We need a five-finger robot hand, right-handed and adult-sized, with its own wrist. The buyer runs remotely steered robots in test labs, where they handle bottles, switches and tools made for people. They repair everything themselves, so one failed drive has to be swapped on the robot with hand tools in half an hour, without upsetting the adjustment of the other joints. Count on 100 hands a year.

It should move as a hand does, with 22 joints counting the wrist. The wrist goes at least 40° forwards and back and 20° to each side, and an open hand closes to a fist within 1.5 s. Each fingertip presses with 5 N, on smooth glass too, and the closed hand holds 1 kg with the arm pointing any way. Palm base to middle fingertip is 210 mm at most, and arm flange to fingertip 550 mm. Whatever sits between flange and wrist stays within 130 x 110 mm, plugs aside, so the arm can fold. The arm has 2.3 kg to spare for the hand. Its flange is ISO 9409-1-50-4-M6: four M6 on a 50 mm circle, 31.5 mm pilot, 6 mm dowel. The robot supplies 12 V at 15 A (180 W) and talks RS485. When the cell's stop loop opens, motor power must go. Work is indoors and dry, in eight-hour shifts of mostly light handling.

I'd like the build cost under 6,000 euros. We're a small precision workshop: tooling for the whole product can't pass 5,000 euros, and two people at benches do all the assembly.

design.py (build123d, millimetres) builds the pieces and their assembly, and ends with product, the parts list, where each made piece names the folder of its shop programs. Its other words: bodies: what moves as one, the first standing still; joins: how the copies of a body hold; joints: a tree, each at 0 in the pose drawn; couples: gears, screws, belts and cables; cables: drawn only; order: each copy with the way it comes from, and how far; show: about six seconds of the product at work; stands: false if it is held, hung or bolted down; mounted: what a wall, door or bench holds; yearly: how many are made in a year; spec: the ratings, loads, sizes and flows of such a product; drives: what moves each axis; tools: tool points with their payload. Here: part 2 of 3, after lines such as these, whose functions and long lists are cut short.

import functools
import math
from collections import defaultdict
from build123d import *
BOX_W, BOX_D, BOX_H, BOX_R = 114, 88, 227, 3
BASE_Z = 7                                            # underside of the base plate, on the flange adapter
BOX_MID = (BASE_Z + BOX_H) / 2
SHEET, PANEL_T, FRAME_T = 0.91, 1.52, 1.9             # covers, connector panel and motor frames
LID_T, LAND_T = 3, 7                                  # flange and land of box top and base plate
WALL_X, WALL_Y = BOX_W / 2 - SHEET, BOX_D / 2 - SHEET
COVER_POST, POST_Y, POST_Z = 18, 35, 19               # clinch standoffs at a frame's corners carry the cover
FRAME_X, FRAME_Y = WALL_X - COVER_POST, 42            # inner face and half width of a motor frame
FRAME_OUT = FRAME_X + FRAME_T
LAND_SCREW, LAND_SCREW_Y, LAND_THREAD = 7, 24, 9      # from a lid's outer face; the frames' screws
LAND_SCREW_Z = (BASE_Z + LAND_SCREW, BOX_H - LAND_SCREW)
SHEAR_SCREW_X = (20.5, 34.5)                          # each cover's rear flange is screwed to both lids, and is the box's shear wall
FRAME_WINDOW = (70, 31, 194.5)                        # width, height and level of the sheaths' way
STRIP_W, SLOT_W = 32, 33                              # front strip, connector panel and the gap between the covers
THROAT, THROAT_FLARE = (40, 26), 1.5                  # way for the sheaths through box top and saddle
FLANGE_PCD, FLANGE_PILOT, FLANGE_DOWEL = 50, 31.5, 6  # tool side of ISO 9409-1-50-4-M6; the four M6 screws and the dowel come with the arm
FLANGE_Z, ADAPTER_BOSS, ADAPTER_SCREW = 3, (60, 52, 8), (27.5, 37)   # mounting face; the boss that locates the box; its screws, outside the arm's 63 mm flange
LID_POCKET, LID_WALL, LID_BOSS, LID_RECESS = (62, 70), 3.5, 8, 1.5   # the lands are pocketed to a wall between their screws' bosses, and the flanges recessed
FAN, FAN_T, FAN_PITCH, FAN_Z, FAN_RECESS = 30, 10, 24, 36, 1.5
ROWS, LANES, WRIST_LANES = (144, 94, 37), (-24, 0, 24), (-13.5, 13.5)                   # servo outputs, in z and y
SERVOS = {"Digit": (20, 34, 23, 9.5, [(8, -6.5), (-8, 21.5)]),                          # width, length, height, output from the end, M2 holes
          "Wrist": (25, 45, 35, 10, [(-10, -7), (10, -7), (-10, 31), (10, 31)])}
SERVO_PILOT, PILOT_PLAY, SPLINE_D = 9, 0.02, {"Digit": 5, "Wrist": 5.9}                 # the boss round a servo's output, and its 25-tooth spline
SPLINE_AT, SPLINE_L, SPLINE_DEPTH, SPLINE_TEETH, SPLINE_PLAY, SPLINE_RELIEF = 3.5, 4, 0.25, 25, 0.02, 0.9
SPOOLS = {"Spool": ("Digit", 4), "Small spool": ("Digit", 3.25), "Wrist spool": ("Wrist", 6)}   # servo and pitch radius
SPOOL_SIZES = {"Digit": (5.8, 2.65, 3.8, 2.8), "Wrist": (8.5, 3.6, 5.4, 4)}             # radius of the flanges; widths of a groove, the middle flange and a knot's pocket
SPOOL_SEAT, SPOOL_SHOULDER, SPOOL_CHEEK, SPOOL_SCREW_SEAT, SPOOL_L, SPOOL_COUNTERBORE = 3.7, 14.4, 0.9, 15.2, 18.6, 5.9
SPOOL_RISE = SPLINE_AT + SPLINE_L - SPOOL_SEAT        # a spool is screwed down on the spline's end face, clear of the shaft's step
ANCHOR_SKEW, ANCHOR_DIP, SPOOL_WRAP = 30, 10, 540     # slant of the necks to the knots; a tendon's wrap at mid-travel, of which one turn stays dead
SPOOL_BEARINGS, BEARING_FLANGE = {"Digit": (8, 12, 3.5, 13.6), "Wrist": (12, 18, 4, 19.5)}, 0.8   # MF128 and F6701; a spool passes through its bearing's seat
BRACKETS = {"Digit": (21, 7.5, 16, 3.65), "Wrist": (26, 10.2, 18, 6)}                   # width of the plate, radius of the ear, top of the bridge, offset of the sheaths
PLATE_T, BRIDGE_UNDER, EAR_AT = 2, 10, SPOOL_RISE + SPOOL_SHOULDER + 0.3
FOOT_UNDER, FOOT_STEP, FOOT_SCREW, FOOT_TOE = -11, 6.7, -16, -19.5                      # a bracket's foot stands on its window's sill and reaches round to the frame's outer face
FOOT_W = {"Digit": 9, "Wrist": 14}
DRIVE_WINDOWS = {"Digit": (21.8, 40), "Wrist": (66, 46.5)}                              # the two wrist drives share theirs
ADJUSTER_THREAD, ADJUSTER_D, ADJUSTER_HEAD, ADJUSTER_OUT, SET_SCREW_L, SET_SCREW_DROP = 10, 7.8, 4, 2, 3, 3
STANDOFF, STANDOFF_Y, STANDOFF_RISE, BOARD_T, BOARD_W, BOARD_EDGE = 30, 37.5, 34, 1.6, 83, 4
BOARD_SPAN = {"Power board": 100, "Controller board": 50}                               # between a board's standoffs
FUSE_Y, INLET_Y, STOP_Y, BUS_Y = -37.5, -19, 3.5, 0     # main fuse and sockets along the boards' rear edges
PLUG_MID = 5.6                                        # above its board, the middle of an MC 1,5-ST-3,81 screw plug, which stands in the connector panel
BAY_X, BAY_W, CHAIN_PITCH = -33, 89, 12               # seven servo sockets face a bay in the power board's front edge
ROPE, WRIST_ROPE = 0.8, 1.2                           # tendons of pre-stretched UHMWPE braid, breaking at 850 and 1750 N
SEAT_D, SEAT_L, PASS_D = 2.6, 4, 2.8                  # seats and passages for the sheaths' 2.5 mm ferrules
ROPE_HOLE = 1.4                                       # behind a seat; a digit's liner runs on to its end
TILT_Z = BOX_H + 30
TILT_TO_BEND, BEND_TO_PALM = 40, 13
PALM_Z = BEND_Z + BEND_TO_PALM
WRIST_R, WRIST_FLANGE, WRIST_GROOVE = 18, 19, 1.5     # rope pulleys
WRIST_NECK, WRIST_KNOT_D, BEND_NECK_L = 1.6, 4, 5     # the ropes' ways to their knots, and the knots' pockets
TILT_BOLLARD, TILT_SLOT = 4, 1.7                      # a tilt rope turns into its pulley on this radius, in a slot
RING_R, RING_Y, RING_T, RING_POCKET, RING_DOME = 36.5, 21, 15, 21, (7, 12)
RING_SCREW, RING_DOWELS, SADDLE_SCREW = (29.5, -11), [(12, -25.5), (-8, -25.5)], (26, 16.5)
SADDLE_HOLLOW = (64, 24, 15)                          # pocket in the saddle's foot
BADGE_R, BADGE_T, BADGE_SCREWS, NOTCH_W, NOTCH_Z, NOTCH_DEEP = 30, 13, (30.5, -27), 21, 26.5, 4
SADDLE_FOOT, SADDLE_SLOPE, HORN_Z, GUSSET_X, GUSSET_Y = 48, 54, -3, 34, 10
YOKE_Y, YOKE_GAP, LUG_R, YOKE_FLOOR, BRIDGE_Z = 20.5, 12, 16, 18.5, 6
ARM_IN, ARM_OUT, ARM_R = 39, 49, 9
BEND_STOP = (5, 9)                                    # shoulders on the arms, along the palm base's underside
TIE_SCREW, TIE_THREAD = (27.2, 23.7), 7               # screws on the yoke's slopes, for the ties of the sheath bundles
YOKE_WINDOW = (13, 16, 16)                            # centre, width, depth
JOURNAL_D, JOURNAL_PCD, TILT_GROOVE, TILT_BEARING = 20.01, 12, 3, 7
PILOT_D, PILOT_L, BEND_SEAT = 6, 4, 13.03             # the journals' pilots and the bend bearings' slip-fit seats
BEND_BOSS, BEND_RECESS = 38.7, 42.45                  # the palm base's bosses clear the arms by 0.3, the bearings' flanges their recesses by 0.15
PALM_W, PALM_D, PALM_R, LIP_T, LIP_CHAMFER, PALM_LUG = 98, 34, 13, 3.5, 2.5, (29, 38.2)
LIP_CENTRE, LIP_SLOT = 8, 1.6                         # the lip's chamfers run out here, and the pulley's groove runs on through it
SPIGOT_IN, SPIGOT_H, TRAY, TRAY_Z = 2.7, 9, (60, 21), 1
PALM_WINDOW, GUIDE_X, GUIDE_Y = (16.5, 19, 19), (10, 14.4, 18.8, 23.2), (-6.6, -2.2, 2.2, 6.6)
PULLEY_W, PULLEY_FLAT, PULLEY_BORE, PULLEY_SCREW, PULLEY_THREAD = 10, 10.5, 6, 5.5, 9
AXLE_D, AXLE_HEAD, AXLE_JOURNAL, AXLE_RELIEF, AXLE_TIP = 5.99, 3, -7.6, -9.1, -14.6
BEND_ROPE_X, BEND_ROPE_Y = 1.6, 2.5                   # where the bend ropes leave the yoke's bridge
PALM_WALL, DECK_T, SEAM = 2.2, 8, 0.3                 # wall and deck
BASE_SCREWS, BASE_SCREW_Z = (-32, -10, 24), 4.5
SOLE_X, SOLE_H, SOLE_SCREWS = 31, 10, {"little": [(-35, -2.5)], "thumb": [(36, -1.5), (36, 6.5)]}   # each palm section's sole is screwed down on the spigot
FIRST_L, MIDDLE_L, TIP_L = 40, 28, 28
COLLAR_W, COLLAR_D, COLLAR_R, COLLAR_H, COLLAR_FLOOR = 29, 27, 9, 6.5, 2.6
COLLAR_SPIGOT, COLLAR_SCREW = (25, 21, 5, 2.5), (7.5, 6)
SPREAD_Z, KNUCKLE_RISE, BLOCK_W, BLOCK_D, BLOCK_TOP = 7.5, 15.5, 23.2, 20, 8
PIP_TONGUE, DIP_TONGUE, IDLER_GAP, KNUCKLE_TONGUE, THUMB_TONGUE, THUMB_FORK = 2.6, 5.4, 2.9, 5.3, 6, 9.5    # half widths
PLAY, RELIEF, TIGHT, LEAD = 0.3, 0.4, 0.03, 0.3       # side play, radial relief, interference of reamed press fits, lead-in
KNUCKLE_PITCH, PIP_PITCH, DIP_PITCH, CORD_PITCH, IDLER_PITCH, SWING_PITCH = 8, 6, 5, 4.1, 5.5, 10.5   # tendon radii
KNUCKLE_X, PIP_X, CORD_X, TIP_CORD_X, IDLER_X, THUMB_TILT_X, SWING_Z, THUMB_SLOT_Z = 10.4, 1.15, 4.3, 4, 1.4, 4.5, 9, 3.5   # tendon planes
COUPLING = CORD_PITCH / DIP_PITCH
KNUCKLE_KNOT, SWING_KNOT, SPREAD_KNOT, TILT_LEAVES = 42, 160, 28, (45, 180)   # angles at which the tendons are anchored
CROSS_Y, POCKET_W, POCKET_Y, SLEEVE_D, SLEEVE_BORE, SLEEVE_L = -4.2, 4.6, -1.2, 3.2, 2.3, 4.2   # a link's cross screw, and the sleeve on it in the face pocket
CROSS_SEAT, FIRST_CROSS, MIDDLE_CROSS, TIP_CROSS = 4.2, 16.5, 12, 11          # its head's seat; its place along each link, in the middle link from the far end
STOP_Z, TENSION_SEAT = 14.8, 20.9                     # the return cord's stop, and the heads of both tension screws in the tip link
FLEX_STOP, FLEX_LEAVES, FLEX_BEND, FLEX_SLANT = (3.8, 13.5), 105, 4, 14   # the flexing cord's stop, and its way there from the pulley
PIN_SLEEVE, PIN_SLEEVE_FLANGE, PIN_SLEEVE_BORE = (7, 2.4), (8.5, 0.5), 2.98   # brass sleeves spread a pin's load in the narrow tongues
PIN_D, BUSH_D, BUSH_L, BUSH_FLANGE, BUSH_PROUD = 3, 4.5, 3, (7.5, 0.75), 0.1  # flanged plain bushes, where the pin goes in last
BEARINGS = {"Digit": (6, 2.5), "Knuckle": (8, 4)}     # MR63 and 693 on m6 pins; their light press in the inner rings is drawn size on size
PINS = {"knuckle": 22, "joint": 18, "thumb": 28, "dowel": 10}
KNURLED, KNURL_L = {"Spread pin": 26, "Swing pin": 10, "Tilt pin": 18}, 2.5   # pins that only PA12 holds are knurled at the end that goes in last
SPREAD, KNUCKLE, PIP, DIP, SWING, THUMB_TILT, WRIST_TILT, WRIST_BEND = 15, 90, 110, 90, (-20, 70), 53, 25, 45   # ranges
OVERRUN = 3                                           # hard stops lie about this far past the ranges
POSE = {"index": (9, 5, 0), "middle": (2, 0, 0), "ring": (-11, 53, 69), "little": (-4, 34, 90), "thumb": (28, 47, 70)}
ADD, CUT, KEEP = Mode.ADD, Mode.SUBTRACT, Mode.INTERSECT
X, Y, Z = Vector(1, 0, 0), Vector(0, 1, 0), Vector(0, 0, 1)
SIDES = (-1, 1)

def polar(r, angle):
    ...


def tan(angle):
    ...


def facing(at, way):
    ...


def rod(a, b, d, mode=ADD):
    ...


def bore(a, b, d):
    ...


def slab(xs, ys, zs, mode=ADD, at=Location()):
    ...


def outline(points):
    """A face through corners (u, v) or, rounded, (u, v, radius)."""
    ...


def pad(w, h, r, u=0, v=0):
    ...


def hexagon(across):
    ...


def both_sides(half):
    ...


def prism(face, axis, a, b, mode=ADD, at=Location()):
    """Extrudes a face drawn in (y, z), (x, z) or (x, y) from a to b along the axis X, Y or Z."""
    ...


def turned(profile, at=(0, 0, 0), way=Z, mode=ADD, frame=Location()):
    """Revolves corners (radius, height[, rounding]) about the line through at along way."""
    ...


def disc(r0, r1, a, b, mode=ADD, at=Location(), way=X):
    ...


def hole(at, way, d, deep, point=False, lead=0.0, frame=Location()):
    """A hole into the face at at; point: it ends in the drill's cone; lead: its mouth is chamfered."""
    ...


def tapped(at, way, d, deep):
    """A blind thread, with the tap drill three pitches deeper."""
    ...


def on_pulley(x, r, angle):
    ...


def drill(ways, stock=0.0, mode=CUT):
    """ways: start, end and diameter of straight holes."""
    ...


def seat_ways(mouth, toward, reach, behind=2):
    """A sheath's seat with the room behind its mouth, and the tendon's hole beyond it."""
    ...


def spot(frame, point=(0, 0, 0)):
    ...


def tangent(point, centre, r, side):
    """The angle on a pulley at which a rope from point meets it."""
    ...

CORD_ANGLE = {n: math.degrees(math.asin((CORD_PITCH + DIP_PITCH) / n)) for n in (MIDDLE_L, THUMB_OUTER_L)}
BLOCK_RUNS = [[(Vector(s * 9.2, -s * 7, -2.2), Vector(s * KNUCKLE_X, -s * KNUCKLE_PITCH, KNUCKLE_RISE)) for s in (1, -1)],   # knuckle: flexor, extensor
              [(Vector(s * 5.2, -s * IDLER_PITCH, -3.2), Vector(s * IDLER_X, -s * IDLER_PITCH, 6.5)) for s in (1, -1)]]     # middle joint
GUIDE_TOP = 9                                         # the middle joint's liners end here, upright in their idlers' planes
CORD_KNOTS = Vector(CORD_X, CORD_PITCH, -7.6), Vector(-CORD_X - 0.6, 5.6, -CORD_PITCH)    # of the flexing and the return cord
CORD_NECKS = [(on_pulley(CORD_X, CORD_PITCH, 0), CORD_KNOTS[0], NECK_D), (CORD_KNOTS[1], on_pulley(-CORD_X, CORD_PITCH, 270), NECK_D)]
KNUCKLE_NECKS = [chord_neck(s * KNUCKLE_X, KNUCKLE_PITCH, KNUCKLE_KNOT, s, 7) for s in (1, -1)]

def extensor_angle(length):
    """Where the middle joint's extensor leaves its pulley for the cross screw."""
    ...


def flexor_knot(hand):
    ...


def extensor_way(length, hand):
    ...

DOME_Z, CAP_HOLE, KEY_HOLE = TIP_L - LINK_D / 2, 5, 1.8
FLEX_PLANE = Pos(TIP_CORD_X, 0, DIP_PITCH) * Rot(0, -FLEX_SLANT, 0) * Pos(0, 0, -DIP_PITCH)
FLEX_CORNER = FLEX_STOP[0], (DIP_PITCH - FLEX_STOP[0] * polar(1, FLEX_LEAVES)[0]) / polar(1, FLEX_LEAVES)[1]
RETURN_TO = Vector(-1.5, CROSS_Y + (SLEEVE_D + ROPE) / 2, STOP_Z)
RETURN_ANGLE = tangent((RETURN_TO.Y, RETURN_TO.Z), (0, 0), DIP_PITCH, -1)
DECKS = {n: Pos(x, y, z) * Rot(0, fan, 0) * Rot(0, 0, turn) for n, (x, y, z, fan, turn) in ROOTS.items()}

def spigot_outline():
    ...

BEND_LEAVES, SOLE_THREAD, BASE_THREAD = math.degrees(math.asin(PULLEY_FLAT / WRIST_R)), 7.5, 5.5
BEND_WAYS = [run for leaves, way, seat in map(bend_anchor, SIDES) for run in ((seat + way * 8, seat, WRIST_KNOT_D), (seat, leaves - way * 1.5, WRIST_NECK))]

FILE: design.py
def make_palm_base():
    spigot_y, (lug_in, lug_out), under = PALM_D / 2 - SPIGOT_IN, PALM_LUG, PULLEY_FLAT - BEND_TO_PALM
    with BuildPart() as base:
        prism(pad(PALM_W, PALM_D, PALM_R), Z, -LIP_T, 0)
        prism(spigot_outline(), Z, 0, SPIGOT_H)
        chamfer(base.edges().group_by(Axis.Z)[-1], 2 * LEAD)
        for s in SIDES:
            for t in SIDES:
                prism(outline([(s * (PALM_D / 2 - LIP_CHAMFER), -LIP_T), (s * PALM_D / 2, LIP_CHAMFER - LIP_T), (s * PALM_D / 2, -LIP_T)]), X, t * LIP_CENTRE, t * 50, CUT)
                turned([(0, 0), (LIP_CHAMFER + 0.4, 0), (0, LIP_CHAMFER + 0.4)], (t * LIP_CENTRE, s * (PALM_D / 2 + 0.4), -LIP_T), mode=CUT)
            prism(pad(LIP_SLOT, 4, LIP_SLOT / 2 - 0.005, 0, s * (PALM_D / 2 - 0.3)), Z, under, 0, CUT)
        for s in SIDES:
            xs = s * lug_in, s * lug_out
            prism(outline(both_sides([(13.5, 0), (13.5, -LIP_T), (ARM_R, -LIP_T, 3.5), (ARM_R, -BEND_TO_PALM)])), X, *xs)
            disc(0, ARM_R, *xs, at=Pos(0, 0, -BEND_TO_PALM))
            disc(0, 4, s * lug_out, s * BEND_BOSS, at=Pos(0, 0, -BEND_TO_PALM))
            hole((s * BEND_BOSS, 0, -BEND_TO_PALM), X * -s, 5, 10)
            hole((s * BEND_BOSS, 0, -BEND_TO_PALM), X * -s, 6, 3, True, LEAD)
            prism(pad(*PALM_WINDOW[1:], 3.5, s * PALM_WINDOW[0]), Z, -LIP_T, SPIGOT_H, CUT)
            bore((0, s * PULLEY_SCREW, -LIP_T), (0, s * PULLEY_SCREW, SPIGOT_H), 3.4)
            for x in BASE_SCREWS:
                tapped((x, s * spigot_y, BASE_SCREW_Z), Y * -s, 2.5, BASE_THREAD)
        for x, y in sum(SOLE_SCREWS.values(), []):
            tapped((x, y, SPIGOT_H), -Z, 3, SOLE_THREAD)
        prism(pad(*TRAY, 3.5), Z, TRAY_Z, SPIGOT_H, CUT)
        slab((-PULLEY_W / 2 - 0.05, PULLEY_W / 2 + 0.05), (-20, 20), (-LIP_T, under), CUT)
        for a, b, d in BEND_WAYS:                                                            # the knots sit in the drill's cone
            hole(a, b - a, d, (b - a).length, True)
    return base.part


def make_sheath_guide():
    with BuildPart() as guide:
        with BuildSketch():
            RectangleRounded(56, 20.4, 2)
            with Locations([(s * x, y) for s in SIDES for x in GUIDE_X for y in GUIDE_Y]):
                Circle(PASS_D / 2, mode=CUT)
            with Locations([(0, s * PULLEY_SCREW) for s in SIDES]):
                Circle(1.7, mode=CUT)
            with Locations([(0, s * 11) for s in SIDES]):                                    # clear of the bend ropes' knots
                Circle(2.5, mode=CUT)
        extrude(amount=SHEET)
    return guide.part


def make_bend_pulley():
    w, g, bottom, b = PULLEY_W / 2, WRIST_GROOVE / 2, WRIST_R - WRIST_ROPE / 2, PULLEY_BORE / 2
    with BuildPart() as pulley:
        turned([(b, -w), (WRIST_FLANGE, -w), (WRIST_FLANGE, -g), (bottom, -g), (bottom, g), (WRIST_FLANGE, g), (WRIST_FLANGE, w), (b, w)], way=X)
        slab((-6, 6), (-20, 20), (PULLEY_FLAT, 20), CUT)
        for s in SIDES:
            tapped((0, s * PULLEY_SCREW, PULLEY_FLAT), -Z, 3, PULLEY_THREAD)
    return pulley.part


def bend_run(side):
    """Mouth of a bend rope's seat under the yoke's bridge, and where the rope meets the pulley."""
    mouth = (side * BEND_ROPE_Y, BRIDGE_Z)
    angle = tangent(mouth, (0, TILT_TO_BEND), WRIST_R, side)
    y, z = polar(WRIST_R, angle)
    return Vector(side * BEND_ROPE_X, *mouth), Vector(0, y, TILT_TO_BEND + z), angle


JOURNAL_SCREWS = [polar(JOURNAL_PCD / 2, a) for a in (30, 150, 270)]


def arm_head():
    """Half of an arm's side profile: a round crown, and the shoulder on which the palm base's underside stops."""
    lip, stop = BEND_TO_PALM - LIP_T, 90 - WRIST_BEND - OVERRUN
    near, far = (Vector(polar(lip, stop)) + Vector(polar(along, stop - 90)) for along in BEND_STOP)
    apex = ARM_R / math.sin(math.radians(tangent((near.X, near.Y), (0, 0), ARM_R, 1)))
    return [(y, TILT_TO_BEND + z, *r) for y, z, *r in ((ARM_R, -9, 5), (far.X, far.Y), (near.X, near.Y), (0, apex, ARM_R))]


TIES = [((s * TIE_SCREW[0], 0, TIE_SCREW[1]), Vector(-s, 0, 1).normalized()) for s in SIDES]


def make_yoke():
    flank, top = 22.5, TILT_TO_BEND + ARM_R
    with BuildPart() as yoke:
        prism(outline(both_sides([(LUG_R, -LUG_R, LUG_R - 0.01), (LUG_R, LUG_R * tan(flank), 5), (41, 41 * tan(flank), 4), (ARM_OUT, 30, 26), (ARM_OUT, top + 1),
                                  (ARM_IN, top + 1), (ARM_IN, 26.5, 5), (30, 26.5), (22, YOKE_FLOOR, 8)])), Y, -YOKE_Y, YOKE_Y)
        prism(outline(both_sides([(YOKE_GAP, BRIDGE_Z, 5), (YOKE_GAP, -17), (YOKE_Y, -17), (YOKE_Y, 12), (ARM_R, 20.5, 5), *arm_head()])), X, -50, 50, KEEP)
        for s, (at, out) in zip(SIDES, TIES):
            prism(pad(*YOKE_WINDOW[1:], 3.5, s * YOKE_WINDOW[0]), Z, 0, 30, CUT)
            hole((s * BEND_RECESS, 0, TILT_TO_BEND), X * -s, BEND_SEAT, 5, lead=LEAD)
            hole((s * ARM_OUT, 0, TILT_TO_BEND), X * -s, 15.4, ARM_OUT - BEND_RECESS)
            hole((0, s * YOKE_Y, 0), Y * -s, PILOT_D, YOKE_Y, lead=LEAD)
            for x, z in JOURNAL_SCREWS:
                hole((x, s * YOKE_Y, z), Y * -s, 3, YOKE_Y - YOKE_GAP + 2)
            drill(seat_ways(*bend_run(s)[:2], 16))
            tapped(at, -out, 2.5, TIE_THREAD)
    return yoke.part


def make_stub_axle():
    with BuildPart() as axle:                                                                # M5 behind a 6 mm journal
        turned([(0, AXLE_HEAD), (3.7, AXLE_HEAD), (4, AXLE_HEAD - 0.3), (4, 0), (AXLE_D / 2, 0), (AXLE_D / 2, AXLE_JOURNAL + 0.3), (2.7, AXLE_JOURNAL), (1.9, AXLE_JOURNAL),
                (1.9, AXLE_RELIEF), (2.5, AXLE_RELIEF), (2.5, AXLE_TIP + 0.6), (1.9, AXLE_TIP), (0, AXLE_TIP)])
        hole((0, 0, AXLE_HEAD), -Z, 3, 2.8, True)
        prism(hexagon(3.05), Z, AXLE_HEAD - 2.2, AXLE_HEAD, CUT)
    return axle.part


TILT_TURN = Vector(0, WRIST_R - TILT_BOLLARD, TILT_GROOVE)                                   # the centre of that turn
TILT_SLOT_R = TILT_BOLLARD + (TILT_SLOT - WRIST_ROPE) / 2
TILT_KNOT = TILT_TURN + Vector(TILT_SLOT_R, -1.5)


def make_tilt_pulley():
    bottom, g, end = WRIST_R - WRIST_ROPE / 2, TILT_GROOVE, TILT_BEARING + 4.5
    spigot, w = PILOT_D / 2 - 0.01, WRIST_GROOVE / 2
    with BuildPart() as pulley:
        turned([(0, -PILOT_L), (spigot - 0.3, -PILOT_L), (spigot, 0.3 - PILOT_L), (spigot, 0), (12, 0), (12, 1), (WRIST_FLANGE, 1), (WRIST_FLANGE, g - w), (bottom, g - w), (bottom, g + w),
                (WRIST_FLANGE, g + w), (WRIST_FLANGE, 5), (11, 5), (11, TILT_BEARING), (JOURNAL_D / 2, TILT_BEARING), (JOURNAL_D / 2, end - 0.4), (9.6, end), (0, end)])
        for x, y in JOURNAL_SCREWS:
            hole((x, y, end), -Z, 3.4, 14)
            hole((x, y, end), -Z, 6, end - 3.5)
        with BuildSketch(Plane.XY.offset(g - w)):
            with BuildLine(mode=Mode.PRIVATE):
                turn = CenterArc((0, TILT_TURN.Y), TILT_SLOT_R, 0, 90)
            SlotArc(turn, TILT_SLOT)
        extrude(amount=3, mode=CUT)
        bore(TILT_KNOT - Z * 3, TILT_KNOT + Z * 3, WRIST_KNOT_D)
    return pulley.part


RING_SEAT = YOKE_Y + TILT_BEARING + 4.1 - RING_Y
RING_SCREW_SEAT, RING_BORE, RING_HOLLOW = 5, 27, (15.5, 22.5, 7.5)   # the hollow lightens the ring under the badge
RING_KIDNEY = (25.2, 6, 3.5, (-8, 120), 68)                          # so do two kidneys: radius, width, floor, starts and sweep


def make_wrist_ring():
    foot = BOX_H - TILT_Z
    with BuildPart() as ring:
        turned([(RING_POCKET, 0), (RING_R - 1, 0), (RING_R, 1), (RING_R, *RING_DOME), (BADGE_R + 1, RING_T), (23, RING_T), (23, RING_SEAT + 1.6), (12.5, RING_SEAT + 1.6), (12.5, RING_SEAT),
                (RING_BORE / 2, RING_SEAT), (RING_BORE / 2, 6.4), (13.9, 6), (RING_POCKET, 6)])
        slab((-40, 40), (-40, foot), (-1, 17), CUT)
        prism(pad(NOTCH_W, 30, 3.5, 0, NOTCH_Z + 15), Z, RING_T - NOTCH_DEEP, 17, CUT)
        disc(*RING_HOLLOW, RING_T, CUT, way=Z)
        r, wide, floor, starts, sweep = RING_KIDNEY
        with BuildSketch(Plane.XY.offset(floor)):
            for start in starts:
                with BuildLine(mode=Mode.PRIVATE):
                    arc = CenterArc((0, 0), r, start, sweep)
                SlotArc(arc, wide)
        extrude(amount=RING_T, mode=CUT)
        prism(pad(4, 32, 1.9, -WRIST_R, -18), Z, 0, 4.5, CUT)                                # the tilt rope's way
        for s in SIDES:
            screw = (s * RING_SCREW[0], RING_SCREW[1], RING_T)
            hole(screw, -Z, 3.4, RING_T)
            hole(screw, -Z, 6.5, RING_T - RING_SCREW_SEAT)
        for x, y in RING_DOWELS:
            hole((x, y, 0), Z, PIN_D + 0.03, 7, True, LEAD)
        hole((0, BADGE_SCREWS[0], 0), Z, 3, RING_T)
        tapped((0, BADGE_SCREWS[1], RING_T), -Z, 3, 9)
    return ring.part


def make_badge():
    with BuildPart() as badge:
        turned([(0, BADGE_T - 2), (22, BADGE_T - 2), (22, 0), (BADGE_R - 0.3, 0), (BADGE_R - 0.3, BADGE_T, 0.8), (0, BADGE_T)])
        prism(pad(NOTCH_W - 0.6, 7, 3.3, 0, NOTCH_Z + 3.8), Z, -NOTCH_DEEP, 1)
        rod((0, BADGE_SCREWS[0], 0), (0, BADGE_SCREWS[0], 3), 9)
        for y, seat in zip(BADGE_SCREWS, (0, NOTCH_DEEP)):
            bore((0, y, -6), (0, y, 13), 3.4)
            bore((0, y, seat), (0, y, 13), 6.6)
    return badge.part


def make_saddle():
    foot = BOX_H - TILT_Z
    horn = SADDLE_FOOT - (HORN_Z - foot - 1) / tan(SADDLE_SLOPE)
    with BuildPart() as saddle:
        prism(outline(both_sides([(SADDLE_FOOT, foot), (SADDLE_FOOT, foot + 1), (horn, HORN_Z)])), Y, -RING_Y, RING_Y)   # the horns stop the tilt
        bore((0, -30, 0), (0, 30, 0), 2 * RING_POCKET)
        prism(pad(*THROAT, 5), Z, foot, 0, CUT)
        prism(pad(*SADDLE_HOLLOW[:2], 5), Z, foot, foot + SADDLE_HOLLOW[2], CUT)
        for s in SIDES:
            for t in SIDES:
                slab((s * GUSSET_X, s * 50), (t * GUSSET_Y, t * 22), (foot, 0), CUT)
                tapped((s * RING_SCREW[0], t * RING_Y, RING_SCREW[1]), Y * -t, 3, 8.5)
                tapped((s * SADDLE_SCREW[0], t * SADDLE_SCREW[1], foot), Z, 3, 10)
            for x, z in RING_DOWELS:
                hole((-s * x, s * RING_Y, z), Y * -s, PIN_D - TIGHT, 6.5, True, LEAD)
    return saddle.part


# ---------------------------------------------------------------- drive box
def land_threads(rear):
    """Mouth, way and whether it runs through, of each M3 in a lid's edges: frames, strips, and the covers on the rear side."""
    holes = [((s * FRAME_X, t * LAND_SCREW_Y, LAND_SCREW), X * -s, True) for s in SIDES for t in SIDES] + [((0, s * WALL_Y, LAND_SCREW), Y * -s, True) for s in SIDES]
    return holes + [((s * x, rear * WALL_Y, LAND_SCREW), Y * -rear, x < LID_POCKET[0] / 2) for s in SIDES for x in SHEAR_SCREW_X]


def flange_recess(side):
    return pad(WALL_X - FRAME_OUT - 2, 2 * WALL_Y - 2, 3.5, side * (FRAME_OUT + WALL_X) / 2)


def land_pocket(rear, corner, front):
    """The pocket in a land, with its bays between the screws' bosses; front: how far out the front bays reach."""
    x, y = FRAME_X - LID_WALL, WALL_Y - LID_WALL
    bays = [pad(2 * x, 2 * LAND_SCREW_Y - LID_BOSS, 3.5)]
    for side, end in ((-rear, front), (rear, SHEAR_SCREW_X[0] - LID_BOSS / 2)):
        bays += [pad(end - LID_BOSS / 2, y, 3.5, s * (end + LID_BOSS / 2) / 2, side * y / 2) for s in SIDES]
    return (pad(*LID_POCKET, corner) + bays).face()


def lid(rear, pocket):
    """What box top and base plate share: a flange on the covers, and a land for frames, covers and strips."""
    prism(pad(BOX_W, BOX_D, BOX_R), Z, 0, LID_T)
    slab((-FRAME_X, FRAME_X), (-WALL_Y, WALL_Y), (LID_T, LID_T + LAND_T))
    prism(pocket, Z, LID_T, LID_T + LAND_T, CUT)
    for s in SIDES:
        prism(flange_recess(s), Z, LID_T - LID_RECESS, LID_T, CUT)
    for at, way, through in land_threads(rear):
        if through:
            hole(at, way, 3, LAND_THREAD)
        else:
            tapped(at, way, 3, LAND_THREAD)


TILT_ROPE_Y = YOKE_Y + TILT_GROOVE


def make_box_top():
    with BuildPart() as top:                                                                 # drawn land upward
        lid(-1, land_pocket(-1, 3.5, LID_POCKET[0] / 2))
        prism(pad(*THROAT, 5), Z, 0, LID_T + LAND_T, CUT)
        chamfer(top.edges(Select.LAST).filter_by_position(Axis.Z, LID_T, LID_T), THROAT_FLARE)
        for s in SIDES:
            rod((-s * WRIST_R, s * TILT_ROPE_Y, LID_T), (-s * WRIST_R, s * TILT_ROPE_Y, LID_T + LAND_T), 7)
            drill(seat_ways((-s * WRIST_R, s * TILT_ROPE_Y, LID_T + LAND_T), (-s * WRIST_R, s * TILT_ROPE_Y, 0), 13))
            for t in SIDES:
                hole((s * SADDLE_SCREW[0], t * SADDLE_SCREW[1], 0), Z, 3.4, LID_T)
    return top.part


FLANGE_HOLES = [polar(FLANGE_PCD / 2, a) for a in range(45, 360, 90)]
ADAPTER_HOLES = [(s * ADAPTER_SCREW[0], t * ADAPTER_SCREW[1]) for s in SIDES for t in SIDES]
ADAPTER_BORE, ADAPTER_TOP = 24, BASE_Z + LID_T


def make_base_plate():
    w, d, r = ADAPTER_BOSS
    with BuildPart() as base:
        lid(1, land_pocket(1, 14, ADAPTER_SCREW[0] - LID_BOSS))
        prism(pad(w + 0.2, d + 0.2, r + 0.1), Z, 0, LID_T, CUT)
        for x, y in ADAPTER_HOLES:
            hole((x, y, 0), Z, 4, LID_T + LAND_T)
    return base.part


def make_flange_adapter():
    """Bolted to the arm first; the box then goes over its boss and is screwed on from below."""
    (x, y), spigot = ADAPTER_SCREW, FLANGE_PILOT / 2 - 0.01
    lug = [(x + 5.5, y + 5.5, 5), (x - 6.5, y + 5.5, 5), (x - 6.5, 31.5, 5)]
    with BuildPart() as adapter:
        prism(outline(both_sides([(u, -v, r) for u, v, r in lug[::-1]] + lug)), Z, FLANGE_Z, BASE_Z)
        prism(pad(*ADAPTER_BOSS), Z, BASE_Z, ADAPTER_TOP)
        chamfer(adapter.edges().group_by(Axis.Z)[-1], 2 * LEAD)
        turned([(0, 0), (spigot - 2 * LEAD, 0), (spigot, 2 * LEAD), (spigot, FLANGE_Z), (0, FLANGE_Z)])
        hole((0, 0, 0), Z, ADAPTER_BORE, ADAPTER_TOP)
        hole((FLANGE_PCD / 2, 0, FLANGE_Z), Z, FLANGE_DOWEL, ADAPTER_TOP, lead=LEAD)
        for holes, d in ((FLANGE_HOLES, 6.6), (ADAPTER_HOLES, 4.5)):
            for u, v in holes:
                hole((u, v, FLANGE_Z), Z, d, ADAPTER_TOP)
    return adapter.part


def drive_slots(side):
    """Kind, y and z of the drives in the left or right frame, row by row from the top."""
    return [(kind, y, z) for z in ROWS for kind in ["Wrist" if side > 0 and z == ROWS[-1] else "Digit"] for y in (WRIST_LANES if kind == "Wrist" else LANES)]


BOARD_Z = {name: ROWS[0] + STANDOFF_RISE - span / 2 for name, span in BOARD_SPAN.items()}
BANK_BOARD = dict(zip(SIDES, BOARD_SPAN))
COVER_HOLES = [(s * POST_Y, z) for s in SIDES for z in (POST_Z, 2 * BOX_MID - POST_Z)]
CLINCH_HOLE = 4.2

def motor_frame(side):
    board = BANK_BOARD[side]
    with BuildPart() as frame:
        with BuildSketch():
            with Locations((0, BOX_MID)):
                RectangleRounded(2 * FRAME_Y, BOX_H - BASE_Z - 2 * LID_T - 1, 2)
            with Locations((0, FRAME_WINDOW[2])):
                RectangleRounded(*FRAME_WINDOW[:2], 5, mode=CUT)
            for kind, y, z in drive_slots(side):
                with Locations((y * (kind == "Digit"), z + FOOT_UNDER - 0.1)):
                    RectangleRounded(*DRIVE_WINDOWS[kind], 1.5, align=(Align.CENTER, Align.MIN), mode=CUT)
            with Locations([(y, z + FOOT_SCREW) for _, y, z in drive_slots(side)] + COVER_HOLES):
                Circle(CLINCH_HOLE / 2, mode=CUT)
            with Locations([(s * LAND_SCREW_Y, z) for s in SIDES for z in LAND_SCREW_Z] + [(u, BOARD_Z[board] + v) for u, v in board_holes(board)]):
                Circle(1.7, mode=CUT)
        extrude(amount=FRAME_T)
    return frame.part


def make_left_motor_frame():
    return motor_frame(-1)


def make_right_motor_frame():
    return motor_frame(1)


def spool_grooves(kind):
    """The middles of the inner and the outer groove along a spool."""
    _, wide, middle, _ = SPOOL_SIZES[kind]
    outer = SPOOL_SHOULDER - SPOOL_CHEEK - wide / 2
    return outer - wide - middle, outer


def sheath_seats(kind):
    """Where the fixed seat and the adjuster stand on a bracket's bridge, each over its groove."""
    *_, top, offset = BRACKETS[kind]
    return [Vector(s * offset, top, SPOOL_RISE + g) for s, g in zip(SIDES, spool_grooves(kind))]


def ear_face(kind):
    return EAR_AT + SPOOL_BEARINGS[kind][2] - BEARING_FLANGE


def bracket_section():
    """The extrusion from which both brackets are cut: foot, plate, bridge and ear."""
    (_, r, top, _), (_, length, _, nose, _) = BRACKETS["Wrist"], SERVOS["Wrist"]
    tail, face, step = length - nose, ear_face("Wrist"), FOOT_UNDER + PLATE_T
    return [(FOOT_UNDER, 0), (tail, 0), (tail, PLATE_T), (top, PLATE_T), (top, face), (-r, face), (-r, EAR_AT), (BRIDGE_UNDER, EAR_AT), (BRIDGE_UNDER, PLATE_T),
            (step, PLATE_T), (step, FOOT_STEP + PLATE_T), (FOOT_TOE, FOOT_STEP + PLATE_T), (FOOT_TOE, FOOT_STEP), (FOOT_UNDER, FOOT_STEP)]


def bracket_ways(kind):
    seat = sheath_seats(kind)[0]
    return seat_ways(seat, seat - Y, seat.Y - BRIDGE_UNDER + 0.5)


def drive_bracket(kind):
    """The servo's pilot and the bearing's seat are bored in line, so that each spool has an axis of its own."""
    (wide, r, top, _), (_, length, _, nose, holes) = BRACKETS[kind], SERVOS[kind]
    face, adjuster, foot = ear_face(kind), sheath_seats(kind)[1], FOOT_W[kind] / 2
    with BuildPart() as bracket:
        prism(pad(wide, length - nose - FOOT_UNDER, 2, 0, (length - nose + FOOT_UNDER) / 2), Z, 0, PLATE_T)
        prism(outline(both_sides([(r, -r, r - 0.01), (r, top)])), Z, PLATE_T, face)
        prism(outline(both_sides([(foot, FOOT_TOE, 4), (foot, FOOT_UNDER + PLATE_T)])), Z, 0, FOOT_STEP + PLATE_T)
        prism(outline(bracket_section()), X, -wide / 2, wide / 2, KEEP)
        hole((0, 0, 0), Z, SERVO_PILOT + PILOT_PLAY, PLATE_T, lead=LEAD)
        hole((0, 0, face), -Z, SPOOL_BEARINGS[kind][1] - 0.01, face - EAR_AT, lead=LEAD)
        for u, v in holes:
            hole((u, v, 0), Z, 2.4, PLATE_T)
        hole((0, FOOT_SCREW, FOOT_STEP), Z, 3.4, PLATE_T)
        drill(bracket_ways(kind))
        hole(adjuster, -Y, 4, top - BRIDGE_UNDER)
        hole(adjuster - Y * SET_SCREW_DROP, Z, 3, face - adjuster.Z)                         # the adjuster's set screw
    return bracket.part


def make_digit_bracket():
    return drive_bracket("Digit")


def make_wrist_bracket():
    return drive_bracket("Wrist")


def make_adjuster():
    r = ADJUSTER_D / 2
    with BuildPart() as adjuster:                                                            # M4, with a knurled thumbwheel
        turned([(ROPE_HOLE / 2, -ADJUSTER_THREAD), (1.5, -ADJUSTER_THREAD), (2, 0.5 - ADJUSTER_THREAD), (2, -1.3), (1.55, -1.3), (1.55, 0), (r, 0), (r, ADJUSTER_HEAD - 0.3),
                (r - 0.3, ADJUSTER_HEAD), (SEAT_D / 2, ADJUSTER_HEAD), (SEAT_D / 2, ADJUSTER_HEAD - SEAT_L + 1), (ROPE_HOLE / 2, ADJUSTER_HEAD - SEAT_L + 1)])
    return adjuster.part


def serration(kind, play):
    return [polar(SPLINE_D[kind] / 2 - k % 2 * SPLINE_DEPTH + play, k * 180 / SPLINE_TEETH) for k in range(2 * SPLINE_TEETH)]


SPOOL_ROPE = {"Digit": ROPE, "Wrist": WRIST_ROPE}


def spline_pilot(kind):
    return SPLINE_D[kind] - 2 * SPLINE_DEPTH + 0.1


def spline_relief(kind):
    return SPLINE_D[kind] + 0.2


def spool_journal(kind):
    return SPOOL_BEARINGS[kind][0] - 0.01


def spool_anchors(name):
    """For each tendon: where it leaves its groove, the way of its neck, its knot, and the way in which the knot's pocket opens."""
    kind, r = SPOOLS[name]
    middle, (along, across) = SPOOL_SIZES[kind][2], polar(1, ANCHOR_SKEW)
    anchors = []
    for s in (1, -1):
        out = Vector(*polar(1, 90 - s * (90 - ANCHOR_DIP)))
        leaves, way = Vector(s * r, 0, sum(spool_grooves(kind)) / 2 - s * middle / 2), Z.cross(out) * s * along + Z * s * across
        anchors.append((leaves, way, leaves + way * (middle / 2 / across), out))
    return anchors


def spool_ways(name):
    """The knots' pockets in the middle flange, and the necks, which are drilled through them from the rim."""
    kind, _ = SPOOLS[name]
    rim, _, _, pocket = SPOOL_SIZES[kind]
    return [way for leaves, along, knot, out in spool_anchors(name)
            for way in ((knot + out * rim / 2, knot - out * pocket / 3, pocket), (knot + along * rim * 0.9, leaves - along * 1.5, SPOOL_ROPE[kind] + 0.4))]


def spool(name):
    kind, pitch = SPOOLS[name]
    r, wide, *_ = SPOOL_SIZES[kind]
    floor, journal, pilot, relief = pitch - SPOOL_ROPE[kind] / 2, spool_journal(kind) / 2, spline_pilot(kind) / 2, spline_relief(kind) / 2
    grooves = [p for g in spool_grooves(kind) for p in ((r, g - wide / 2), (floor, g - wide / 2), (floor, g + wide / 2), (r, g + wide / 2))]
    with BuildPart() as drum:
        turned([(pilot, 0), (r, 0), *grooves, (r, SPOOL_SHOULDER), (journal, SPOOL_SHOULDER), (journal, SPOOL_L - LEAD), (journal - LEAD, SPOOL_L),
                (1.7, SPOOL_L), (1.7, SPOOL_SEAT), (relief, SPOOL_SEAT), (relief, SPOOL_SEAT - SPLINE_RELIEF), (pilot, SPOOL_SEAT - SPLINE_RELIEF)])
        prism(outline(serration(kind, SPLINE_PLAY)), Z, 0, SPOOL_SEAT - SPLINE_RELIEF, CUT)  # the servo's 25-tooth spline
        bore((0, 0, SPOOL_SCREW_SEAT), (0, 0, SPOOL_L), SPOOL_COUNTERBORE)
        drill(spool_ways(name))
    return drum.part


def make_spool():
    return spool("Spool")


def make_small_spool():
    return spool("Small spool")


def make_wrist_spool():
    return spool("Wrist spool")


COVER_Z = BASE_Z + LID_T + 0.25, BOX_H - LID_T - 0.25
SHEAR_HOLES = [(x, z) for x in SHEAR_SCREW_X for z in LAND_SCREW_Z]


def make_box_cover():
    with BuildPart() as cover:                                                               # the left one goes on upside down
        prism(pad(BOX_W, BOX_D, 2 * SHEET), Z, *COVER_Z)
        prism(pad(2 * WALL_X, 2 * WALL_Y, SHEET), Z, 0, BOX_H, CUT)
        slab((-60, SLOT_W / 2), (-50, 50), (0, BOX_H), CUT)
        for y, z in COVER_HOLES:
            hole((WALL_X, y, z), X, 3.4, 2)
        for x, z in SHEAR_HOLES:
            hole((x, WALL_Y, z), Y, 3.4, 2)
    return cover.part


STRIP_RIB, STRIP_WEB = 5.5, 2
FAN_HOLES = [(s * FAN_PITCH / 2, FAN_Z + s * FAN_PITCH / 2) for s in SIDES]


def make_front_strip():
    w, half = STRIP_W / 2, FAN / 2 + 0.2
    with BuildPart() as strip:
        prism(outline(both_sides([(w, 0), (w, -STRIP_RIB, 3), (3.4, -STRIP_RIB, 3), (3.4, -STRIP_WEB)])), Z, *COVER_Z)
        slab((w - 1, w + 3), (-SHEET - PLAY, -3), (COVER_Z[1] - 2.5, COVER_Z[1]))            # tab over the right cover
        slab((-7, 7), (-STRIP_RIB, 0), (FAN_Z - half - 1.5, FAN_Z + half + 1.5))
        slab((-w, w), (-FAN_RECESS, 0), (FAN_Z - half, FAN_Z + half), CUT)
        for s in SIDES:
            prism(pad(8.6, 8, 1.5, s * 9.7, 0.4), Z, FAN_Z + half + 3, BOX_H - 16, CUT)
        for z in LAND_SCREW_Z:
            bore((0, -6, z), (0, 1, z), 3.4)
        for k, wide in zip(range(-3, 4), (14, 21, 26, 27, 26, 21, 14)):
            prism(pad(wide, 3, 1.2, 0, FAN_Z + 4 * k), Y, -6, 1, CUT)                        # air inlet
        for x, z in FAN_HOLES:
            hole((x, 0, z), -Y, 3.5, STRIP_RIB)
    return strip.part


BOARD_X = FRAME_X - STANDOFF
BOARD_H = {name: span + 2 * BOARD_EDGE for name, span in BOARD_SPAN.items()}
POWER_Z, CONTROL_Z = BOARD_Z.values()


def make_connector_panel():
    x = BOARD_X - BOARD_T
    with BuildPart() as panel:
        with BuildSketch():
            with Locations((0, BOX_MID)):
                RectangleRounded(STRIP_W, COVER_Z[1] - COVER_Z[0], 1)
            with Locations([(0, z) for z in LAND_SCREW_Z]):
                Circle(1.7, mode=CUT)
            for u, v, w, h in ((3.5 - x, POWER_Z + FUSE_Y, 13, 15), (5 - x, POWER_Z + INLET_Y, 13, 18), (PLUG_MID - x, POWER_Z + STOP_Y, 13, 20), (x - PLUG_MID, CONTROL_Z - BUS_Y, 13, 16)):   # fuse, XT60, stop button, RS485
                with Locations((u, v)):
                    RectangleRounded(w, h, 1, mode=CUT)
            with Locations((0, BOX_H - 38)), GridLocations(0, 6, 1, 9):                      # air outlet
                SlotOverall(24, 3, mode=CUT)
        extrude(amount=PANEL_T)
    return panel.part


def board_holes(name):
    return [(s * STANDOFF_Y, t * BOARD_SPAN[name] / 2) for s in SIDES for t in SIDES]


def board_outline(name):
    x, y = BOARD_W / 2, BOARD_H[name] / 2
    bay = [(-x, BAY_W / 2), (BAY_X, BAY_W / 2, 1), (BAY_X, -BAY_W / 2, 1), (-x, -BAY_W / 2)]
    return outline([(-x, -y), (x, -y), (x, y), (-x, y)] + bay * (name == "Power board"))


def bare_board(name):
    with BuildPart() as board:
        with BuildSketch():
            add(board_outline(name))
            with Locations(board_holes(name)):
                Circle(1.6, mode=CUT)
        extrude(amount=BOARD_T)
    return board.part


def make_power_board():
    return bare_board("Power board")


def make_controller_board():
    return bare_board("Controller board")


# ---------------------------------------------------------------- bought parts
def servo_sockets(kind):
    """Mouth and outward way of the two bus sockets."""
    w, length, height, nose, _ = SERVOS[kind]
    return [(Vector(s * 5, length - nose, 5 - height), Y) if kind == "Digit" else (Vector(s * w / 2, 22, 5 - height), X * s) for s in SIDES]


def make_servo_case(kind):
    w, length, height, nose, holes = SERVOS[kind]
    with BuildPart() as case:
        prism(pad(w, length, 1.5, 0, length / 2 - nose), Z, -height, 0)
        turned([(0, 0), (SERVO_PILOT / 2, 0), (SERVO_PILOT / 2, 1.6), (SERVO_PILOT / 2 - 0.4, 2), (0, 2)])
        hole((0, 0, 2), -Z, 6.06, 8.05)
        for u, v in holes:
            hole((u, v, 0), -Z, 2, 6.5)
        for mouth, way in servo_sockets(kind):
            slab((-2, 2), (-4, 4), (-3, 0), CUT, Plane(mouth, x_dir=Z, z_dir=way).location)
    return case.part


def make_servo_output(kind):
    with BuildPart() as output:
        rod((0, 0, -6), (0, 0, SPLINE_AT), 6)
        prism(outline(serration(kind, 0)), Z, SPLINE_AT, SPLINE_AT + SPLINE_L)
        hole((0, 0, SPLINE_AT + SPLINE_L), -Z, 3, 7)
    return output.part


def make_ring(bore_d, outer_d, width, flange=None):
    with BuildPart() as ring:
        disc(bore_d / 2, outer_d / 2, 0, width, way=Z)
        if flange:
            disc(bore_d / 2, flange[0] / 2, width - flange[1], width, way=Z)
    return ring.part


def make_spool_bearing(kind, outer):
    bore_d, outer_d, width, flange = SPOOL_BEARINGS[kind]
    return make_ring(bore_d + 1.66, outer_d, width, (flange, BEARING_FLANGE)) if outer else make_ring(bore_d, bore_d + 1.6, width)


def make_screw(d, length, button=False):
    head, high, key = ({2.5: (4.7, 1.4, 1.5), 3: (5.7, 1.65, 2), 4: (7.6, 2.2, 2.5)} if button else {2: (3.8, 2, 1.5), 2.5: (4.5, 2.5, 2), 3: (5.5, 3, 2.5)})[d]
    crown = [(head / 2, 0.25), (head * 0.38, high * 0.8, 1.2), (key * 0.6, high)] if button else [(head / 2, high - 0.2), (head / 2 - 0.2, high)]
    with BuildPart() as screw:
        turned([(0, -length), (d * 0.38, -length), (d / 2, d * 0.12 - length), (d / 2, 0), (head / 2, 0), *crown, (0, high)])
        prism(hexagon(key), Z, high * 0.42, high, CUT)
    return screw.part


def make_pin(length):
    with BuildPart() as pin:
        turned([(0, 0), (1.2, 0), (PIN_D / 2, 0.3), (PIN_D / 2, length - 0.3), (1.2, length), (0, length)])
    return pin.part


def make_insert(d, length):
    with BuildPart() as insert:
        disc(d / 2, d / 2 + 0.5, -length, 0, way=Z)
    return insert.part


def make_tapping_screw():
    with BuildPart() as screw:
        turned([(0, -9.5), (0.2, -9.5), (1.1, -7.75), (1.1, 0), (2.1, 0), (2.1, 1), (1.4, 1.8), (0, 1.8)])
        for across in ((0.25, 1.1), (1.1, 0.25)):
            slab(*((-half, half) for half in across), (0.8, 1.8), CUT)
    return screw.part


def make_set_screw():
    with BuildPart() as screw:
        turned([(0, -SET_SCREW_L), (1, -SET_SCREW_L), (1.5, 0.5 - SET_SCREW_L), (1.5, 0), (0, 0)])
        prism(hexagon(1.5), Z, -1.6, 0, CUT)
    return screw.part


def make_square_nut():
    with BuildPart() as nut:
        slab((-2.5, 2.5), (-2.5, 2.5), (0, 1.6))
        hole((0, 0, 0), Z, 2.5, 1.6)
    return nut.part


def make_standoff():
    with BuildPart() as standoff:
        prism(hexagon(5.5), Z, 0, STANDOFF)
        hole((0, 0, 0), Z, 3, 8)
        hole((0, 0, STANDOFF), -Z, 3, 8)
    return standoff.part


def make_clinch_nut():
    with BuildPart() as nut:
        turned([(1.5, -0.9), (CLINCH_HOLE / 2, -0.9), (CLINCH_HOLE / 2, 0), (3.15, 0), (3.15, 1.5), (1.5, 1.5)])
    return nut.part


def make_thermal_switch():
    with BuildPart() as switch:
        prism(pad(15, 7, 1), Z, -3.5, 0)
    return switch.part


def make_fan():
    with BuildPart() as fan:
        prism(pad(FAN, FAN, 2), Z, 0, FAN_T)
        disc(7.5, FAN / 2 - 0.8, 0, FAN_T, CUT, way=Z)
        for k in range(7):
            slab((6.5, FAN / 2 - 0.6), (-0.3, 0.3), (-3.5, 3.5), at=Pos(0, 0, FAN_T / 2) * Rot(0, 0, k * 360 / 7) * Rot(40, 0, 0))
        for s in SIDES:
            for t in SIDES:
                hole((s * FAN_PITCH / 2, t * FAN_PITCH / 2, 0), Z, 2.8, FAN_T)
    return fan.part


# ---------------------------------------------------------------- where each copy sits, what it moves with, and how it goes in
PLACES, BODIES, JOINS, JOINTS, COUPLES, DRIVES, CABLES = defaultdict(list), defaultdict(list, box=[]), [], [], [], [], []
SCREWS = {"Screw M2x4": (2, 4), "Screw M2x6": (2, 6), "Screw M2x8": (2, 8), "Screw M2x10": (2, 10), "Screw M2.5x14": (2.5, 14), "Screw M2.5x20": (2.5, 20), "Screw M3x12": (3, 12), "Screw M3x16": (3, 16),
          "Button screw M2.5x6": (2.5, 6, True), "Thread-lock screw M3x8": (3, 8, True), "Button screw M4x12": (4, 12, True)}


def place(piece, at, body):
    PLACES[piece].append(at)
    BODIES[body].append(f"{piece}-{len(PLACES[piece])}")
    return BODIES[body][-1]


def way_in(frame, way):
    return (spot(frame, way) - frame.position).normalized()


def put(steps, copies, way=None, travel=30):
    steps.append({"put": [copies] if isinstance(copies, str) else list(copies), **({"from": list(way), "travel": travel} if way else {})})


def put_group(steps, name, inner, way, travel):
    steps.append({"group": name, "steps": inner})
    put(steps, "@" + name, way, travel)


def screw_in(steps, piece, frame, points, way, body):
    """The M3x8 screws come with their locking patch; all other screws, and the stub axles, are set with thread lock."""
    copies = [place(piece, frame * facing(p, way), body) for p in points]
    put(steps, copies, way_in(frame, way), SCREWS[piece][1] + 4)
    return copies


def press_in(steps, piece, frame, at, way, body, into, travel):
    copy = place(piece, frame * facing(at, way), body)
    JOINS.extend([copy, other, "press"] for other in into)                                   # the knurled inserts are melted in, not pressed cold
    put(steps, copy, way_in(frame, way), travel)
    return copy


def bearing(steps, kind, frame, at, way, inner, outer, joins=(True, True)):
    """inner, outer: (body, copy) that each ring sits on."""
    rings = [place(f"{kind} {ring} ring", frame * facing(at, way), body) for ring, (body, _) in (("inner", inner), ("outer", outer))]
    JOINS.extend([ring, copy, "press"] for ring, (_, copy), tight in zip(rings, (inner, outer), joins) if tight)
    put(steps, rings, way_in(frame, way), 12)
    return rings


def pinned(steps, kind, frame, length, body, seats, outer):
    """A joint on ball bearings: the pin is pressed into seats, and the bearings then go on with a punch that bears on both rings."""
    pin = press_in(steps, f"Joint pin 3x{length}", frame, X * (-length / 2), X, body, seats, length + 6)
    for s in SIDES:
        bearing(steps, f"{kind} bearing", frame, X * s * (length / 2 - BEARINGS[kind][1]), X * s, (body, pin), outer)


def sleeved(steps, frame, half, body, copy):
    return [press_in(steps, "Pin sleeve", frame, X * s * (half - PIN_SLEEVE[1]), X * s, body, [copy], 10) for s in SIDES]


def bushed(steps, frame, way, face, body, copy):
    for s in SIDES:
        press_in(steps, "Joint bush", frame, way * s * (face + BUSH_PROUD - BUSH_L), way * s, body, [copy], 8)


def cross_screw(steps, frame, z, side, body):
    put(steps, place("Cord sleeve", frame * Pos(0, CROSS_Y, z), body), way_in(frame, -Y), 7)
    put(steps, place("Cross screw", frame * facing((side * CROSS_SEAT, CROSS_Y, z), X * side), body), way_in(frame, X * side), 14)


def hinge(name, on, moves, frame, axis, limits=None, posed=0):
    JOINTS.append({"name": name, "type": "hinge", "on": on, "moves": moves, "at": list(frame.position), "axis": list(way_in(frame, axis)),
                   **({"range": [limits[0] - posed, limits[1] - posed]} if limits else {})})


def idlers(name, steps, block, frame, way, travel):
    """Two idlers, free on the pin at frame, over which the middle joint's tendons cross the joint before it."""
    for k, s in enumerate(SIDES, 1):
        body = f"{name} idler {k}"
        put(steps, place("Idler", frame * facing(X * s * IDLER_X, X), body), way_in(frame, way), travel)
        hinge(body, block, body, frame, X)


def via(body, frame, point, way):
    return [body, list(spot(frame, point)), list(way_in(frame, way))]


def round_pulley(near, far, frame, x, r, start, end, unwinds=0):
    """A rope's points from angle start to end round the X axis of frame; all but the first move with far, beyond the arc that unwinds."""
    sense = math.copysign(1, end - start)
    first = start + sense * min(max(unwinds + 5, 45), abs(end - start))
    count = round(abs(end - first) / 60 + 0.3)
    angles = [start, *(end - (end - first) * k / count for k in range(count, 0, -1)), end]
    return [via(far if k else near, frame, (x, *polar(r, a)), (0, *polar(sense, a + 90))) for k, a in enumerate(angles[:1] if abs(end - start) < 5 else angles)]


def to_knot(body, frame, start, knot):
    """A tendon's last point, at the end of its neck."""
    return [via(body, frame, knot, Vector(knot) - Vector(start))]


def backward(points):
    return [[body, point, [-v for v in way]] for body, point, way in points[::-1]]


def from_seat(body, frame, mouth, toward):
    """The last two points of a sheath."""
    way = (Vector(toward) - Vector(mouth)).normalized()
    return [via(body, frame, Vector(mouth) + way * t, way) for t in (0, SEAT_L - 0.1)]


WORLD, WRIST, PALM = Location(), Pos(0, 0, TILT_Z), Pos(0, 0, PALM_Z)
RUNS = {}   # joint: (pulley radius, [(a sheath's points in the hand, its tendon's points beyond), ...])
UPRIGHT_Z, BRAID = TILT_Z - 19, "light grey plastic"   # where the sheaths stand upright under the wrist; the tendons' look
PADS = {}   # digit: where and which way the work presses on its fingertip


def tip_group(steps, frame, body, way):
    """The tip link with its sleeve, a tensioner for each cord, and the grip cap; the screws are turned through the cap's holes."""
    inner, link = [], place("Finger tip link", frame, body)
    put(inner, link)
    put(inner, place("Cord stop", frame * Pos(0, *FLEX_STOP), body), way_in(frame, -Y), 15)
    screw_in(inner, "Screw M2x10", frame, [(0, FLEX_STOP[0], TENSION_SEAT)], Z, body)
    cross_screw(inner, frame, TIP_CROSS, 1, body)
    put(inner, place("Cord stop", frame * Pos(0, CROSS_Y, STOP_Z), body), way_in(frame, -Y), 7)
    screw_in(inner, "Screw M2x8", frame, [(0, CROSS_Y, TENSION_SEAT)], Z, body)
    cap = place("Finger grip cap", frame * Pos(0, 0, DOME_Z), body)
    JOINS.append([cap, link, "glue"])
    put(inner, cap, way_in(frame, Z), 15)
    put_group(steps, body, inner, way, 25)
    return link, cap


def outer_joints(name, steps, carrier, copy, frame, link, length, pin, hand):
    """Middle and tip joint of a digit, from the fork at frame. The cords are threaded afterwards, from their open pockets."""
    bend = POSE[name][2]
    middle, tip = f"{name} middle link", f"{name} tip link"
    at_middle = frame * Rot(bend, 0, 0)
    at_dip = at_middle * Pos(0, 0, length)
    at_tip = at_dip * Rot(bend * COUPLING, 0, 0)
    inner, middle_copy = [], place(link, at_middle, middle)
    put(inner, middle_copy)
    sleeves = sleeved(inner, at_middle, PIP_TONGUE, middle, middle_copy)
    cross_screw(inner, at_middle, length - MIDDLE_CROSS, -1, middle)
    put_group(steps, middle, inner, way_in(frame * Rot(bend / 2, 0, 0), Z), 30)
    pinned(steps, "Digit", frame, PINS[pin], middle, sleeves, (carrier, copy))
    tip_copy, cap = tip_group(steps, at_tip, tip, way_in(at_dip * Rot(bend * COUPLING / 2, 0, 0), Z))
    pinned(steps, "Digit", at_dip, PINS["joint"], tip, [tip_copy], (middle, middle_copy))
    hinge(f"{name} middle", carrier, middle, frame, X, (0, PIP), bend)
    hinge(f"{name} tip", middle, tip, at_dip, X, (0, PIP * COUPLING), bend * COUPLING)
    COUPLES.append({"follows": f"{name} tip", "drive": f"{name} middle", "ratio": COUPLING, "cable": True})
    cross, turn, lap = CORD_ANGLE[length], bend * COUPLING, (SLEEVE_D + ROPE) / 2
    flexing = backward(round_pulley(middle, carrier, frame, CORD_X, CORD_PITCH, cross + bend, 0, bend) + to_knot(carrier, frame, *CORD_NECKS[0][:2]))
    flexing += round_pulley(middle, tip, at_dip, TIP_CORD_X, DIP_PITCH, 180 + cross, FLEX_LEAVES + turn, DIP - turn)
    leg, heading = FLEX_BEND * tan(90 - FLEX_LEAVES / 2), on_pulley(0, 1, FLEX_LEAVES - 90)
    flexing += [via(tip, at_tip * FLEX_PLANE, Vector(0, *FLEX_CORNER) + way * along, way) for way, along in ((heading, -leg), (Z, leg), (Z, leg + 2.5))]
    returning = backward(round_pulley(middle, carrier, frame, -CORD_X, CORD_PITCH, 180 - cross + bend, 270, PIP - bend) + [via(carrier, frame, CORD_KNOTS[1], Y)])
    returning += round_pulley(middle, tip, at_dip, -TIP_CORD_X, DIP_PITCH, -cross, RETURN_ANGLE + turn, turn + 20)
    returning += round_pulley(tip, tip, at_tip * Pos(0, CROSS_Y, STOP_Z), RETURN_TO.X, lap, 15, 180) + [via(tip, at_tip, (RETURN_TO.X, CROSS_Y - lap, TIP_CROSS), -Z)]
    CABLES.extend({"d": ROPE, "finish": BRAID, "through": cord} for cord in (flexing, returning))
    PADS[name] = {"on": cap, "at": list(spot(at_tip, (0, -6, DOME_Z + 6))), "way": list(way_in(at_tip, Y))}
    flexor = round_pulley(carrier, middle, frame, hand * PIP_X, PIP_PITCH, 180, 89 + bend, PIP - bend) + [via(middle, at_middle, flexor_knot(hand), Y)]
    extensor = round_pulley(carrier, middle, frame, -hand * PIP_X, PIP_PITCH, 0, extensor_angle(length) + bend, bend)
    return flexor, extensor + to_knot(middle, at_middle, *extensor_way(length, hand))


def finger(name, steps):
    spread, bend, _ = POSE[name]
    deck, block, first = PALM * DECKS[name], f"{name} knuckle block", f"{name} first link"
    pivot = deck * Pos(0, 0, SPREAD_Z)
    at_block = pivot * Rot(0, spread, 0)
    knuckle = at_block * Pos(0, 0, KNUCKLE_RISE)
    at_first = knuckle * Rot(bend, 0, 0)
    collar = place("Finger collar", deck, "palm")
    put(steps, collar, way_in(deck, Z), 20)
    screw_in(steps, "Screw M2x6", deck, [(s * COLLAR_SCREW[0], s * COLLAR_SCREW[1], 0) for s in SIDES], Z, "palm")
    inner, block_copy = [], place("Finger knuckle block", at_block, block)
    put(inner, block_copy)
    pin = place("Spread pin", pivot * facing(Y * (COLLAR_D / 2 - KNURLED["Spread pin"]), Y), "palm")
    JOINS.append([pin, collar, "press"])
    bushed(inner, pivot, Y, BLOCK_D / 2, block, block_copy)
    sleeves = sleeved(inner, knuckle, KNUCKLE_TONGUE, block, block_copy)
    idlers(name, inner, block, knuckle, Z, 16)
    link, first_copy = [], place("Finger first link", at_first, first)
    put(link, first_copy)
    cross_screw(link, at_first, FIRST_CROSS, -1, first)
    put_group(inner, first, link, way_in(knuckle * Rot(bend / 2, 0, 0), Z), 30)
    pinned(inner, "Knuckle", knuckle, PINS["knuckle"], block, sleeves, (first, first_copy))
    hinge(f"{name} spread", "palm", block, pivot, Y, (-SPREAD, SPREAD), spread)
    hinge(f"{name} knuckle", block, first, knuckle, X, (0, KNUCKLE), bend)
    ends = outer_joints(name, inner, first, first_copy, at_first * Pos(0, 0, FIRST_L), "Finger middle link", MIDDLE_L, "joint", 1)
    put_group(steps, f"{name} finger", inner, way_in(deck, Z), 60)
    put(steps, pin, way_in(deck, Y), 32)

    def sheath(mouth, toward):
        way = (toward - mouth).normalized()
        below = spot(Pos(0, 0, SPREAD_Z) * Rot(0, spread / 2, 0), mouth - way * 2)
        return [via("palm", deck, (below.X * 0.95, below.Y * 0.95, -DECK_T), Z), *from_seat(block, at_block, mouth, toward)]

    RUNS[f"{name} spread"] = (KNUCKLE_PITCH, [
        ([via("palm", deck, (s * KNUCKLE_PITCH, 0, -DECK_T), Z), *from_seat("palm", deck, (s * KNUCKLE_PITCH, 0, -COLLAR_SPIGOT[3]), (s * KNUCKLE_PITCH, 0, 9))],
         [via(block, at_block, (s * KNUCKLE_PITCH, 0, 0), Z), via(block, at_block, (s * 7.2, 0, 3.5), (-s * 0.5, 0, 1))]) for s in (1, -1)])
    RUNS[f"{name} knuckle"] = (KNUCKLE_PITCH, [
        (sheath(*run), round_pulley(block, first, knuckle, run[1].X, KNUCKLE_PITCH, start, KNUCKLE_KNOT + s * 36 + bend, unwinds) + to_knot(first, at_first, *neck[:2]))
        for run, s, start, unwinds, neck in zip(BLOCK_RUNS[0], (1, -1), (180, 0), (KNUCKLE - bend, bend), KNUCKLE_NECKS)])
    RUNS[f"{name} middle"] = (PIP_PITCH, [                                                   # the flexor takes a full turn round its idler
        (sheath(*run), [via(block, at_block, (run[1].X, run[1].Y, z), Z) for z in (run[1].Z + 1, GUIDE_TOP + 2)] + round_pulley(block, block, knuckle, run[1].X, IDLER_PITCH, start, stop + bend)[1:-1]
         + [via(first, at_first, (s * x, -s * y, z), Z) for x, y, z in ((IDLER_X, IDLER_PITCH, 0.5), (PIP_X, (SLEEVE_D + ROPE) / 2 - CROSS_Y, FIRST_CROSS))] + end)
        for run, s, start, stop, end in zip(BLOCK_RUNS[1], (1, -1), (180, 0), (-180, 1), ends)])
